Subject: Fixed-side ball screw end support, size 10

We build small routers and handling axes, and sell axis parts to other builders. We need a unit that carries the driven end of a ball screw and locates it radially and axially. We expect to need 3,000 a year.

It must replace any FK 10 flange unit:
- Pilot 34 g6, 17 mm long, in an H7 bore.
- Flange 42 mm square, 52 mm over corners and at most 10 mm thick; body at most 27 mm long.
- Four M4 cap screws (ISO 4762) on a 42 mm circle, with heads no more than 0.5 mm proud.

The screw end has a plain 10 h6 journal without keyway or groove, and M10 x 1 thread over its last 11 mm; a thinner shaft for the coupling follows. From the screw's shoulder, 12 to 15 mm across, to the end of the thread is 36 mm. Builders want to insert the screw from either side. Couplings sit close, so the unit may not project more than 10 mm beyond either end of the body.

It must take 1,900 N of thrust either way with no end play, and run at up to 3,000 rpm. We want 10,000 hours at a mean 300 N and 1,500 rpm. Wood dust and fine chips are everywhere, the mounting plate can reach 50 °C, and nobody will regrease it. Some axes carry the unit along, so keep it under 250 g.

Fitters have ordinary spanners and hexagon keys. They must be able to take the screw out and refit it without damage to its thread.

Works cost should stay below 35 euros, bearings included. Our works does general machining, grinding, sheet metal and assembly. We have regular suppliers for castings, forgings, pressings, sintered and moulded parts, extrusions, heat treatment, finishes and catalogue components.

# The design

**What the screw end asks for**

The brief fixes the outside of the unit and the screw end. The choices left are how to fit bearings, sealing and clamping into 27 mm of body and 36 mm of screw. There are two load cases of 1,900 N: a push toward the back of the flange and a pull toward the pilot. No end play means that the bearings must be preloaded before the customer touches them.

**Fitting two-way thrust into 27 mm**

1. **Two angular contact bearings, 10 x 26 x 8 mm.** One deep groove bearing with two thrust bearings of 10 x 24 x 9 mm would take 8 + 18 = 26 mm. That leaves 1 mm of body for sealing. The angular pair takes 16 mm, leaving 5 mm at the pilot end and 6 mm at the back. With an estimated axial dynamic rating of 6,400 N, and 200 N of preload added to the mean load, life is (6,400/500)³ = 2,097 million turns. At 1,500 rpm that is about 23,000 hours.

2. **Face to face.** Back to back would resist tilting better, but its preload closes through the inner rings, so it would depend on the customer's nut. Face to face, it closes through the outer rings, and we set it in the works. The support at the screw's far end deals with tilting.

**Holding a pair whose width varies**

3. **A screwed cover with a spigot.** A plain circlip would leave play and could not preload the pair. The spigot is 25.95 mm across in the 26 mm seat and presses only on the rear outer ring.

4. **The spigot is ground to suit.** A matched pair may be 15.5 to 16 mm wide. A fixed 2.2 mm spigot would stop 0.3 mm short of a narrow pair, which lies 2.5 mm deep. Each spigot is therefore turned 2.65 mm long and ground until 0.1 to 0.2 mm stays open under the plate. This costs one grinding cut instead of bearings sorted by width, which serves the cost aim.

5. **Four M3 x 6 countersunk screws, class 10.9.** At 1 N m each pulls about 1,300 N (torque coefficient 0.26), so together they clamp with 5,200 N against 1,900 N of push. The housing flange is 6 mm thick and keeps a 0.8 mm floor under the blind holes, so the mounting face stays whole. The M3 thread is full to 3.45 mm. An M4 tapped the same way would be full only to 2.75 mm, less than its diameter.

6. **Heads sunk 1 mm.** The screws then enter 3 mm, one diameter. Flush, a 6 mm screw would enter 2 mm, and an 8 mm screw would run past the full thread.

7. **Screws 25 degrees from the mounting holes, on a 34 mm circle.** Halfway between the mounting holes, the 8.7 mm countersinks would break through the flange's flats. At 25 degrees they clear the chamfered edge by 0.37 mm and the mounting counterbores by 0.74 mm.

8. **Mounting heads bear on the housing.** The 8 mm counterbores pass right through the cover, so bolting the unit down does not disturb the preload.

**Sealing a screw that can enter from either side**

9. **Two lip seals, 12 x 20 x 4 mm.** An open gap would let fine dust in. Each seal is pressed against a shoulder bored 18 mm, which keeps it off the bearing. Lip speed is π x 0.012 x 3,000/60 = 1.9 m/s, which suits nitrile rubber.

10. **Two equal collars, 12 mm across and 5.5 mm long.** They give the lips a hard, ground track and carry the clamp past the seals. With both ends alike, the screw can enter from either side. Collars, bearings and nut take 11 + 16 + 8 = 35 mm of the 36 mm.

**Clamping and locking with ordinary tools**

11. **A square nut, 16 mm across flats.** A slotted ring nut would need a hook spanner. At 5 N m it clamps with 5/(0.185 x 0.010) = 2,700 N, more than the thrust.

12. **A set screw on a brass piece.** A tab washer needs a groove that the journal lacks. A steel point alone would mark the thread. An M3 x 3 screw in a corner of the nut presses a brass piece, 2.4 mm across and 1.5 mm long, onto the thread.

**Steel within 250 g**

13. **C45 for housing and cover.** Aluminium would save mass that we don't need to save. Warmed by 30 K, its seat would open 26 x 11 x 10⁻⁶ x 30 = 0.009 mm more than a steel one, loosening the bearing fit.

**Making 3,000 a year**

- **Housing:** turned from bar, then milled, drilled and tapped. Seat and shoulder are ground in one holding, then pilot and mounting face on an expanding mandrel in that seat, so they are true to each other. Both ground corners have reliefs 1.2 mm wide and 0.2 mm deep for the wheel. A forging would still need every face machined, so dies would hardly pay.
- **Cover:** turned, drilled, countersunk and milled, with 0.45 mm of grinding stock on the spigot.
- **Collars:** turned from C45, hardened, then ground in the bore, outside and on both ends.
- **Locknut:** turned from 16 mm square S235 bar, which brings its own flats. Clamping face and thread are cut in one chucking to keep them square.
- **Set piece:** parted off from brass rod.
- **Finish:** the steel parts we make are blackened.
- **Bought:** matched bearings, seals and screws, all catalogue sizes.

**Assembly, with the preload set in the works**

1. Press one seal into the housing, lip inward.
2. Slide in the greased bearings face to face, pushing on the outer rings.
3. Measure from the flange's back to the outer ring. Grind the spigot 0.1 to 0.2 mm longer than that depth, wash the cover and press in its seal.
4. Tighten the cover screws crosswise with thread locker. A 0.05 mm feeler must enter the seam all round.
5. Push a collar into each seal; check drag and end play.
6. Pack the nut, set piece and set screw separately. They go on once the ball screw is in.

**Check against the brief**

- **FK 10 fit:** met. Pilot 33.98 x 17 mm, flange 42 mm square and 52 mm over corners, at most 10 mm thick, body at most 27 mm, four 4.5 mm holes on a 42 mm circle.
- **Mounting heads:** met. A 4 mm head stands at most 0.15 mm proud, at the narrowest seam that passes, 0.05 mm; the limit is 0.5 mm.
- **Screw end, either entry:** met, using 35 of 36 mm.
- **Projection:** met. The nut stands out about 7.5 mm at the cover, or 8.5 mm at the pilot end, of the 10 mm allowed. 
- **Thrust of 1,900 N:** to be tested both ways.
- **No end play:** to be tested on every unit.
- **3,000 rpm and 10,000 hours:** to be tested. Drag is estimated at 0.02 N m, which makes 0.02 x 314 = 6 W of heat at full speed.
- **Dust, grease life and 50 °C:** to be tested.
- **Mass:** met, about 210 g against 250 g.
- **Tools and refitting:** ordinary tools, met with a 16 mm spanner and a 1.5 mm hexagon key. The thread's condition after repeated locking is to be tested.
- **35 euros:** not costed; supplier prices and our machining times must be added up before release. Bar stock, catalogue seals and the fitted spigot serve it.

One trade-off I accept, and two points that stay open:
- A cover belongs to its own housing and bearing pair, so a worn unit is exchanged whole.
- With the narrowest pair, the nut's face clears the seal by only about 0.2 mm. So does the shoulder of a screw entered from the cover side, which is wide enough to rub, and the seal's width may vary by as much. Both collars must grow by 0.3 mm; the stack of 35.6 mm still fits the screw end.
- The collar's end flat is 19.9 mm². If the whole thrust added to the clamp, the mild steel nut would bear 4,600/19.9 = 231 MPa, just under its 235 MPa yield. That is too close for a clamp force estimated from torque, so the nut must change to C45, which yields at about 340 MPa.

design.py (build123d, millimetres) builds the pieces and their assembly, and ends with product, the parts list, where each made piece names the folder of its shop programs. Its other words: bodies: what moves as one, the first standing still; joins: how the copies of a body hold; joints: a tree, each at 0 in the pose drawn; after: joints that move first; holds_by: the pair that keeps a setting, or hand, or load; stops: copies that meet at the end of a range; followers: pushed along until they touch; order: each copy with the way it comes from, and how far; show: about six seconds of the product at work; stands: false if it is held, hung or bolted down; mounted: what a wall, door or bench holds; comes_out: pulls right out; hosted: borne by the machine named in part_of; part_of: the larger machine; yearly: how many are made in a year; spec: the ratings, loads, sizes and flows of such a product.

FILE: design.py
"""Fixed-side ball screw support, flange type FK 10."""
from math import radians, tan

from build123d import *


# Mounting face, FK 10
PILOT_D = 33.98  # 34 g6
PILOT_L = 17
BODY_L = 27
SQUARE = 42
CORNER_D = 52
BOLT_CIRCLE = 42
BOLT_ANGLE = 45
BOLT_HOLE = 4.5
COUNTERBORE = 8  # right through the cover: ISO 4762 M4 heads bear on the housing
EDGE = 0.3
AXIS_Z = CORNER_D / 2

# Bearings 7000A, a matched pair set face to face
JOURNAL_D = 10  # takes the h6 journal of a screw end 10
BEARING_D = 26  # seat H6
BEARING_W = 8  # at its largest: a matched pair is 15.5 to 16 wide (ISO 492)
INNER_RING_D = 15
OUTER_RING_BORE = 21.5
CAGE_BORE = 15.1
CAGE_RECESS = 0.8

# Housing
FLANGE_T = 6
HOUSING_L = PILOT_L + FLANGE_T
SHOULDER_Z = 5
SEAL_D = 20
SEAL_LEAD = 0.5
STOP_D = 18  # housing and cover each have a shoulder that the seal is pressed home on
STOP_T = 0.8
RELIEF_W = 1.2  # run-out for the grinding wheel
RELIEF_DEPTH = 0.2

# Cover. Its spigot is turned long and then ground to suit the measured pair and seat, so that
# 0.1 to 0.2 stays open under the plate: the spigot always clamps the outer rings and preloads the pair.
GAP = 0.2
SPIGOT_STOCK = 0.45  # all ground off for a pair of 16; with one of 15.5 it leaves a gap of 0.15
COVER_T = BODY_L - HOUSING_L - GAP
SPIGOT_Z = SHOULDER_Z + 2 * BEARING_W
COVER_L = BODY_L - SPIGOT_Z
SPIGOT_L = COVER_L - COVER_T
SPIGOT_D = BEARING_D - 0.05

# Cover screws, ISO 10642 M3 x 6, 10.9, tightened to 1 N m: together they clamp with 5200 N
SCREW_CIRCLE = 34
SCREW_ANGLE = BOLT_ANGLE + 25
SCREW_D = 3
SCREW_PITCH = 0.5
SCREW_L = 6
SCREW_SINK = 1
SCREW_HEAD = 2.24 * SCREW_D
SCREW_KEY = 2
KEY_DEPTH = 1.2
COUNTERSINK = SCREW_HEAD + 2 * SCREW_SINK
SCREW_HOLE = 3.4
TAP_DRILL = SCREW_D - SCREW_PITCH
FLOOR_T = 0.8  # under the flat-bottomed holes, so that the mounting face stays whole
DRILL_DEPTH = FLANGE_T - FLOOR_T
TAP_DEPTH = DRILL_DEPTH - 1.5 * SCREW_PITCH  # bottoming tap, lead 2 pitches: full thread to 3.45

# Collars, two alike and hardened: they carry clamp and thrust, and the seals run on them.
# Bearings, one collar and nut stack to 29.5 from either side; with both collars they suit a screw end 10.
LAND = 12
COLLAR_L = 5.5
COLLAR_BORE = JOURNAL_D + 0.05  # slides on the standard journal by hand
COLLAR_EDGE = 0.2
LEAD_ANGLE = 20  # lead-in for the seal's lip, at both ends
LEAD_L = COLLAR_EDGE / tan(radians(LEAD_ANGLE))

# Seals, two alike, 12 x 20 x 4
SEAL_W = 4
SEAL_GRIP = 0.25  # on the outside diameter, within the 0.15 to 0.3 of DIN 3760
LIP_GRIP = 0.6  # on the shaft diameter
SEAL_WALL = 1
SEAL_GROOVE_D = 18
SEAL_GROOVE_W = 0.6
PILOT_SEAT_L = SHOULDER_Z - STOP_T
COVER_SEAT_L = COVER_L - STOP_T

# Locknut, M10 x 1: at 5 N m it clamps with 2700 N, more than the permitted thrust
NUT_PITCH = 1
NUT_FLATS = 16
NUT_D = 19
NUT_T = 8
NUT_MOUTH = 12
NUT_FACE_D = LAND  # raised face against the collar, clear of the seal
NUT_FACE_H = 0.5
NUT_Z = SPIGOT_Z + COLLAR_L

# Set screw, ISO 4026 M3 x 3, and the brass set piece that it presses on the ball screw's thread
SET_D = 3
SET_PITCH = 0.5
SET_L = 3
SET_KEY = 1.5
SET_POINT = 0.35
SET_Z = (NUT_T + NUT_FACE_H) / 2
SET_ANGLE = 45  # in a corner of the nut
PAD_D = 2.4  # slides in the thread's core
PAD_L = (NUT_D - JOURNAL_D) / 2 - SET_L
PAD_BITE = 0.25  # how far the brass beds into the ball screw's thread, which is what stops it

UP = (Align.CENTER, Align.CENTER, Align.MIN)
DOWN = (Align.CENTER, Align.CENTER, Align.MAX)


def on_axis(y):
    """A place on the ball screw's axis, y behind the pilot end."""
    return Location((0, y, AXIS_Z), (-90, 0, BOLT_ANGLE))


def radial(r):
    """A place on the set screw's axis in the nut, z pointing outward."""
    return Rot(0, 0, SET_ANGLE) * Pos(r, 0, SET_Z) * Rot(0, 90, 0)


def rim(part, diameter, z):
    """The circular edge of this diameter at this height."""
    circles = part.edges().filter_by(GeomType.CIRCLE).filter_by_position(Axis.Z, z - 0.01, z + 0.01)
    return circles.filter_by(lambda edge: abs(2 * edge.radius - diameter) < 0.01)


def flange(z, thickness):
    """The square plate with turned corners that housing and cover share."""
    with BuildPart() as plate:
        with BuildSketch(Plane.XY.offset(z)):
            Circle(CORNER_D / 2)
            Rectangle(SQUARE, SQUARE, mode=Mode.INTERSECT)
        extrude(amount=thickness)
        chamfer(plate.edges().filter_by(Axis.Z, reverse=True), EDGE)
    return plate.part


def make_housing():
    with BuildPart() as housing:
        Cylinder(PILOT_D / 2, PILOT_L - RELIEF_W, align=UP)
        Cylinder(PILOT_D / 2 - RELIEF_DEPTH, PILOT_L, align=UP)
        add(flange(PILOT_L, FLANGE_T))
        with Locations((0, 0, HOUSING_L)):
            CounterBoreHole(STOP_D / 2, BEARING_D / 2, HOUSING_L - SHOULDER_Z)
            with PolarLocations(BOLT_CIRCLE / 2, 4, BOLT_ANGLE):
                Hole(BOLT_HOLE / 2)
            with PolarLocations(SCREW_CIRCLE / 2, 4, SCREW_ANGLE):
                CounterBoreHole(TAP_DRILL / 2, SCREW_D / 2, TAP_DEPTH, DRILL_DEPTH)
        with Locations((0, 0, SHOULDER_Z)):
            Cylinder(BEARING_D / 2 + RELIEF_DEPTH, RELIEF_W, align=UP, mode=Mode.SUBTRACT)
        Cylinder(SEAL_D / 2, PILOT_SEAT_L, align=UP, mode=Mode.SUBTRACT)
        chamfer(rim(housing, PILOT_D, 0) + rim(housing, BEARING_D, HOUSING_L), EDGE)
        chamfer(rim(housing, SEAL_D, 0), SEAL_LEAD)
    return housing.part


def make_cover():
    with BuildPart() as cover:
        Cylinder(SPIGOT_D / 2, SPIGOT_L, align=UP)
        add(flange(SPIGOT_L, COVER_T))
        with Locations((0, 0, COVER_L)):
            CounterBoreHole(STOP_D / 2, SEAL_D / 2, COVER_SEAT_L)
            with PolarLocations(BOLT_CIRCLE / 2, 4, BOLT_ANGLE):
                Hole(COUNTERBORE / 2)
            with PolarLocations(SCREW_CIRCLE / 2, 4, SCREW_ANGLE):
                CounterSinkHole(SCREW_HOLE / 2, COUNTERSINK / 2, counter_sink_angle=90)
        chamfer(rim(cover, SPIGOT_D, 0), EDGE)
        chamfer(rim(cover, SEAL_D, COVER_L), SEAL_LEAD)
    return cover.part


def make_collar():
    with BuildPart() as sleeve:
        with BuildSketch(Plane.XZ):
            Polygon((0, 0), (LAND / 2 - COLLAR_EDGE, 0), (LAND / 2, LEAD_L), (LAND / 2, COLLAR_L - LEAD_L),
                    (LAND / 2 - COLLAR_EDGE, COLLAR_L), (0, COLLAR_L), align=None)
        revolve(axis=Axis.Z)
        Hole(COLLAR_BORE / 2)
        chamfer(rim(sleeve, COLLAR_BORE, 0) + rim(sleeve, COLLAR_BORE, COLLAR_L), COLLAR_EDGE)
    return sleeve.part


def make_locknut():
    with BuildPart() as nut:
        with Locations((0, 0, NUT_FACE_H)):
            Cylinder(NUT_D / 2, NUT_T - NUT_FACE_H, align=UP)
        chamfer(nut.edges().filter_by(GeomType.CIRCLE), EDGE)
        Box(NUT_FLATS, NUT_FLATS, NUT_T, align=UP, mode=Mode.INTERSECT)
        Cylinder(NUT_FACE_D / 2, NUT_FACE_H, align=UP)
        with Locations((0, 0, NUT_T)):
            CounterSinkHole(JOURNAL_D / 2, NUT_MOUTH / 2, counter_sink_angle=90)
        chamfer(rim(nut, JOURNAL_D, 0), COLLAR_EDGE)
        with Locations(radial(0)):
            Cylinder(SET_D / 2, NUT_D, align=UP, mode=Mode.SUBTRACT)
    return nut.part


def make_set_piece():
    with BuildPart() as pad:
        Cylinder(PAD_D / 2, PAD_L, align=UP)
    return pad.part


def make_seal():
    """Lip seal before fitting, its closed face on z = 0 and its lip toward the grease."""
    heel, lip, case = LAND / 2, (LAND - LIP_GRIP) / 2, (SEAL_D + SEAL_GRIP) / 2
    with BuildPart() as ring:
        with BuildSketch(Plane.XZ):
            Polygon((heel, 0), (case, 0), (case, SEAL_W), (case - SEAL_WALL, SEAL_W),
                    (case - SEAL_WALL, SEAL_WALL), (heel + SEAL_WALL, SEAL_WALL), (heel + SEAL_WALL, SEAL_W),
                    (heel + EDGE, SEAL_W), (lip, SEAL_W - SEAL_WALL), (heel + EDGE, SEAL_WALL), align=None)
        revolve(axis=Axis.Z)
        chamfer(rim(ring, 2 * case, 0), SEAL_GRIP)
        chamfer(rim(ring, 2 * case, SEAL_W), SEAL_LEAD)
        Torus(SEAL_GROOVE_D / 2, SEAL_GROOVE_W / 2, mode=Mode.SUBTRACT)
    return ring.part


def make_inner_ring():
    with BuildPart() as ring:
        Cylinder(INNER_RING_D / 2, BEARING_W, align=UP)
        Hole(JOURNAL_D / 2)
    return ring.part


def make_outer_ring():
    with BuildPart() as ring:
        Cylinder(BEARING_D / 2, BEARING_W, align=UP)
        chamfer(ring.edges().filter_by(GeomType.CIRCLE), EDGE)
        Hole(CAGE_BORE / 2)
        with Locations((0, 0, 0), (0, 0, BEARING_W)):
            Hole(OUTER_RING_BORE / 2, CAGE_RECESS)
    return ring.part


def make_cover_screw():
    with BuildPart() as screw:
        Cylinder(SCREW_D / 2, SCREW_L, align=DOWN)
        chamfer(rim(screw, SCREW_D, -SCREW_L), EDGE)
        Cone(SCREW_D / 2, SCREW_HEAD / 2, (SCREW_HEAD - SCREW_D) / 2, align=DOWN)
        with BuildSketch():
            RegularPolygon(SCREW_KEY / 2, 6, major_radius=False)
        extrude(amount=-KEY_DEPTH, mode=Mode.SUBTRACT)
    return screw.part


def make_set_screw():
    with BuildPart() as screw:
        Cylinder(SET_D / 2, SET_L, align=DOWN)
        chamfer(screw.edges().filter_by(GeomType.CIRCLE), SET_POINT)
        with BuildSketch():
            RegularPolygon(SET_KEY / 2, 6, major_radius=False)
        extrude(amount=-KEY_DEPTH, mode=Mode.SUBTRACT)
    return screw.part


if __name__ == "__main__":
    inner, outer, screw = make_inner_ring(), make_outer_ring(), make_cover_screw()
    seal, collar = make_seal(), make_collar()
    bearings = [on_axis(SHOULDER_Z), on_axis(SHOULDER_Z + BEARING_W)]
    screws = [on_axis(BODY_L - SCREW_SINK) * place for place in PolarLocations(SCREW_CIRCLE / 2, 4, SCREW_ANGLE)]
    assembly = Compound(children=[
        on_axis(0) * make_housing(),  # Housing-1
        on_axis(SPIGOT_Z) * make_cover(),  # Cover-1
        *[place * screw for place in screws],  # Cover screw
        *[place * outer for place in bearings],  # Outer ring
        *[place * inner for place in bearings],  # Inner ring
        on_axis(PILOT_SEAT_L - SEAL_W) * seal,  # Seal-1
        on_axis(BODY_L - COVER_SEAT_L + SEAL_W) * Rot(180, 0, 0) * seal,  # Seal-2
        on_axis(SHOULDER_Z - COLLAR_L) * collar,  # Collar-1
        on_axis(SPIGOT_Z) * collar,  # Collar-2
        on_axis(NUT_Z) * make_locknut(),  # Locknut-1
        on_axis(NUT_Z) * radial(JOURNAL_D / 2) * make_set_piece(),  # Set piece-1
        on_axis(NUT_Z) * radial(JOURNAL_D / 2 + PAD_L + SET_L) * make_set_screw(),  # Set screw-1
    ])

BEARING = {"bought": "angular contact ball bearing 7000A P5 DF, 10 x 26 x 8, greased",
           "material": "bearing steel 100Cr6", "finish": "steel"}
BLACK = "blackened steel"
THRUST = 1900  # permitted axial load, N
FRONT, REAR, BELOW = [0, -1, 0], [0, 1, 0], [0, 0, -1]
CENTRE, LOCK = [0, SHOULDER_Z + BEARING_W, AXIS_Z], [0, NUT_Z + SET_Z, AXIS_Z - NUT_D / 2]

product = {
    "name": "Fixed-side ball screw support FK 10",
    "yearly": 3000,
    "part_of": "ball screw axis",
    "pieces": {
        "Housing": {"folder": "housing", "material": "steel C45", "finish": BLACK},
        "Cover": {"folder": "cover", "material": "steel C45", "finish": BLACK},
        "Collar": {"folder": "collar", "material": "steel C45", "finish": BLACK},
        "Locknut": {"folder": "locknut", "material": "mild steel S235", "finish": BLACK},
        "Set piece": {"folder": "set_piece", "material": "brass C360", "finish": "brass"},
        "Outer ring": {**BEARING, "grams": 14},
        "Inner ring": {**BEARING, "grams": 5},
        # Rubber on a steel case
        "Seal": {"bought": "oil seal 12 x 20 x 4 NBR", "material": "rubber NBR", "finish": "black rubber", "grams": 1.5},
        "Cover screw": {"bought": f"ISO10642 M{SCREW_D}x{SCREW_L}", "finish": BLACK},
        "Set screw": {"bought": f"ISO4026 M{SET_D}x{SET_L}", "finish": BLACK},
    },
    "bodies": {
        "frame": ["Housing-1"],
        # The cover collar is a separate sleeve, which only the nut's clamp makes turn with the rings
        "rotor": ["Inner ring-1", "Inner ring-2", "Collar-2"],
        "pilot collar": ["Collar-1"],
        "nut": ["Locknut-1"],
        "set screw": ["Set screw-1"],
        "set piece": ["Set piece-1"],
    },
    "joins": [["Seal-1", "Housing-1", "press"], ["Seal-2", "Cover-1", "press"]],
    "joints": [
        {"name": "spin", "type": "hinge", "on": "frame", "moves": "rotor", "at": CENTRE, "axis": REAR},
        {"name": "collar", "type": "slide", "on": "rotor", "moves": "pilot collar", "at": CENTRE, "axis": FRONT,
         "range": [0, COLLAR_L], "hosted": True, "comes_out": True,
         "holds_by": ["Seal-1", "Collar-1"]},  # as shipped; in use the screw's shoulder clamps it
        {"name": "nut", "type": "screw", "on": "rotor", "moves": "nut", "at": CENTRE, "axis": REAR,
         "pitch": NUT_PITCH, "range": [0, 360 * NUT_T / NUT_PITCH], "hosted": True, "comes_out": True,
         "after": {"lock": 360}},
        {"name": "lock", "type": "screw", "on": "nut", "moves": "set screw", "at": LOCK, "axis": BELOW,
         "pitch": SET_PITCH, "range": [-360 * PAD_BITE / SET_PITCH, 360 * SET_L / SET_PITCH], "comes_out": True},
        {"name": "pad", "type": "slide", "on": "nut", "moves": "set piece", "at": LOCK, "axis": BELOW,
         "range": [-PAD_BITE, PAD_L + SET_L], "comes_out": True},
    ],
    "followers": [{"joint": "pad", "between": ["Set piece-1", "Set screw-1"], "toward": 1}],
    "stops": [
        {"joint": "collar", "at": 0, "between": ["Collar-1", "Inner ring-1"]},
        {"joint": "nut", "at": 0, "between": ["Locknut-1", "Collar-2"]},
    ],
    "order": [
        {"put": ["Housing-1"]},
        {"put": ["Seal-1"], "from": FRONT, "travel": 10},
        {"put": ["Outer ring-1", "Inner ring-1"], "from": REAR, "travel": 25},
        {"put": ["Outer ring-2", "Inner ring-2"], "from": REAR, "travel": 20},
        # The spigot is ground to the depth that is measured now, from the flange's back to the outer ring.
        {"group": "sealed cover", "steps": [
            {"put": ["Cover-1"]},
            {"put": ["Seal-2"], "from": REAR, "travel": 10}]},
        {"put": ["@sealed cover"], "from": REAR, "travel": 15},
        {"put": [f"Cover screw-{n}" for n in (1, 2, 3, 4)], "from": REAR, "travel": 15},
        {"put": ["Collar-1"], "from": FRONT, "travel": 12},
        {"put": ["Collar-2"], "from": REAR, "travel": 12},
        # These three are packed separately, and go on once the ball screw is in.
        {"put": ["Locknut-1"], "from": REAR, "travel": 12},
        {"put": ["Set piece-1"], "from": BELOW, "travel": 10},
        {"put": ["Set screw-1"], "from": BELOW, "travel": 10},
    ],
    "show": [
        {"move": {"lock": 360}, "seconds": 0.5},
        {"move": {"nut": 1440}, "seconds": 1},
        {"move": {"nut": 0}, "seconds": 1},
        {"move": {"lock": 0}, "seconds": 0.5},
        {"move": {"spin": 1080}, "seconds": 3, "steady": True},
    ],
    "stands": False,
    "mounted": ["Housing-1"],
    "spec": {
        "size": [CORNER_D, NUT_Z + NUT_T - SHOULDER_Z + COLLAR_L, CORNER_D],
        "grams": 210,
        "mates": [["Housing-1", "FK 10"], ["Outer ring-2", "bearing 7000"], ["Locknut-1", "M10x1"]],
        "loads": [{"on": "Collar-1", "newtons": THRUST, "way": REAR},
                  {"on": "Locknut-1", "newtons": THRUST, "way": FRONT}],
    },
}
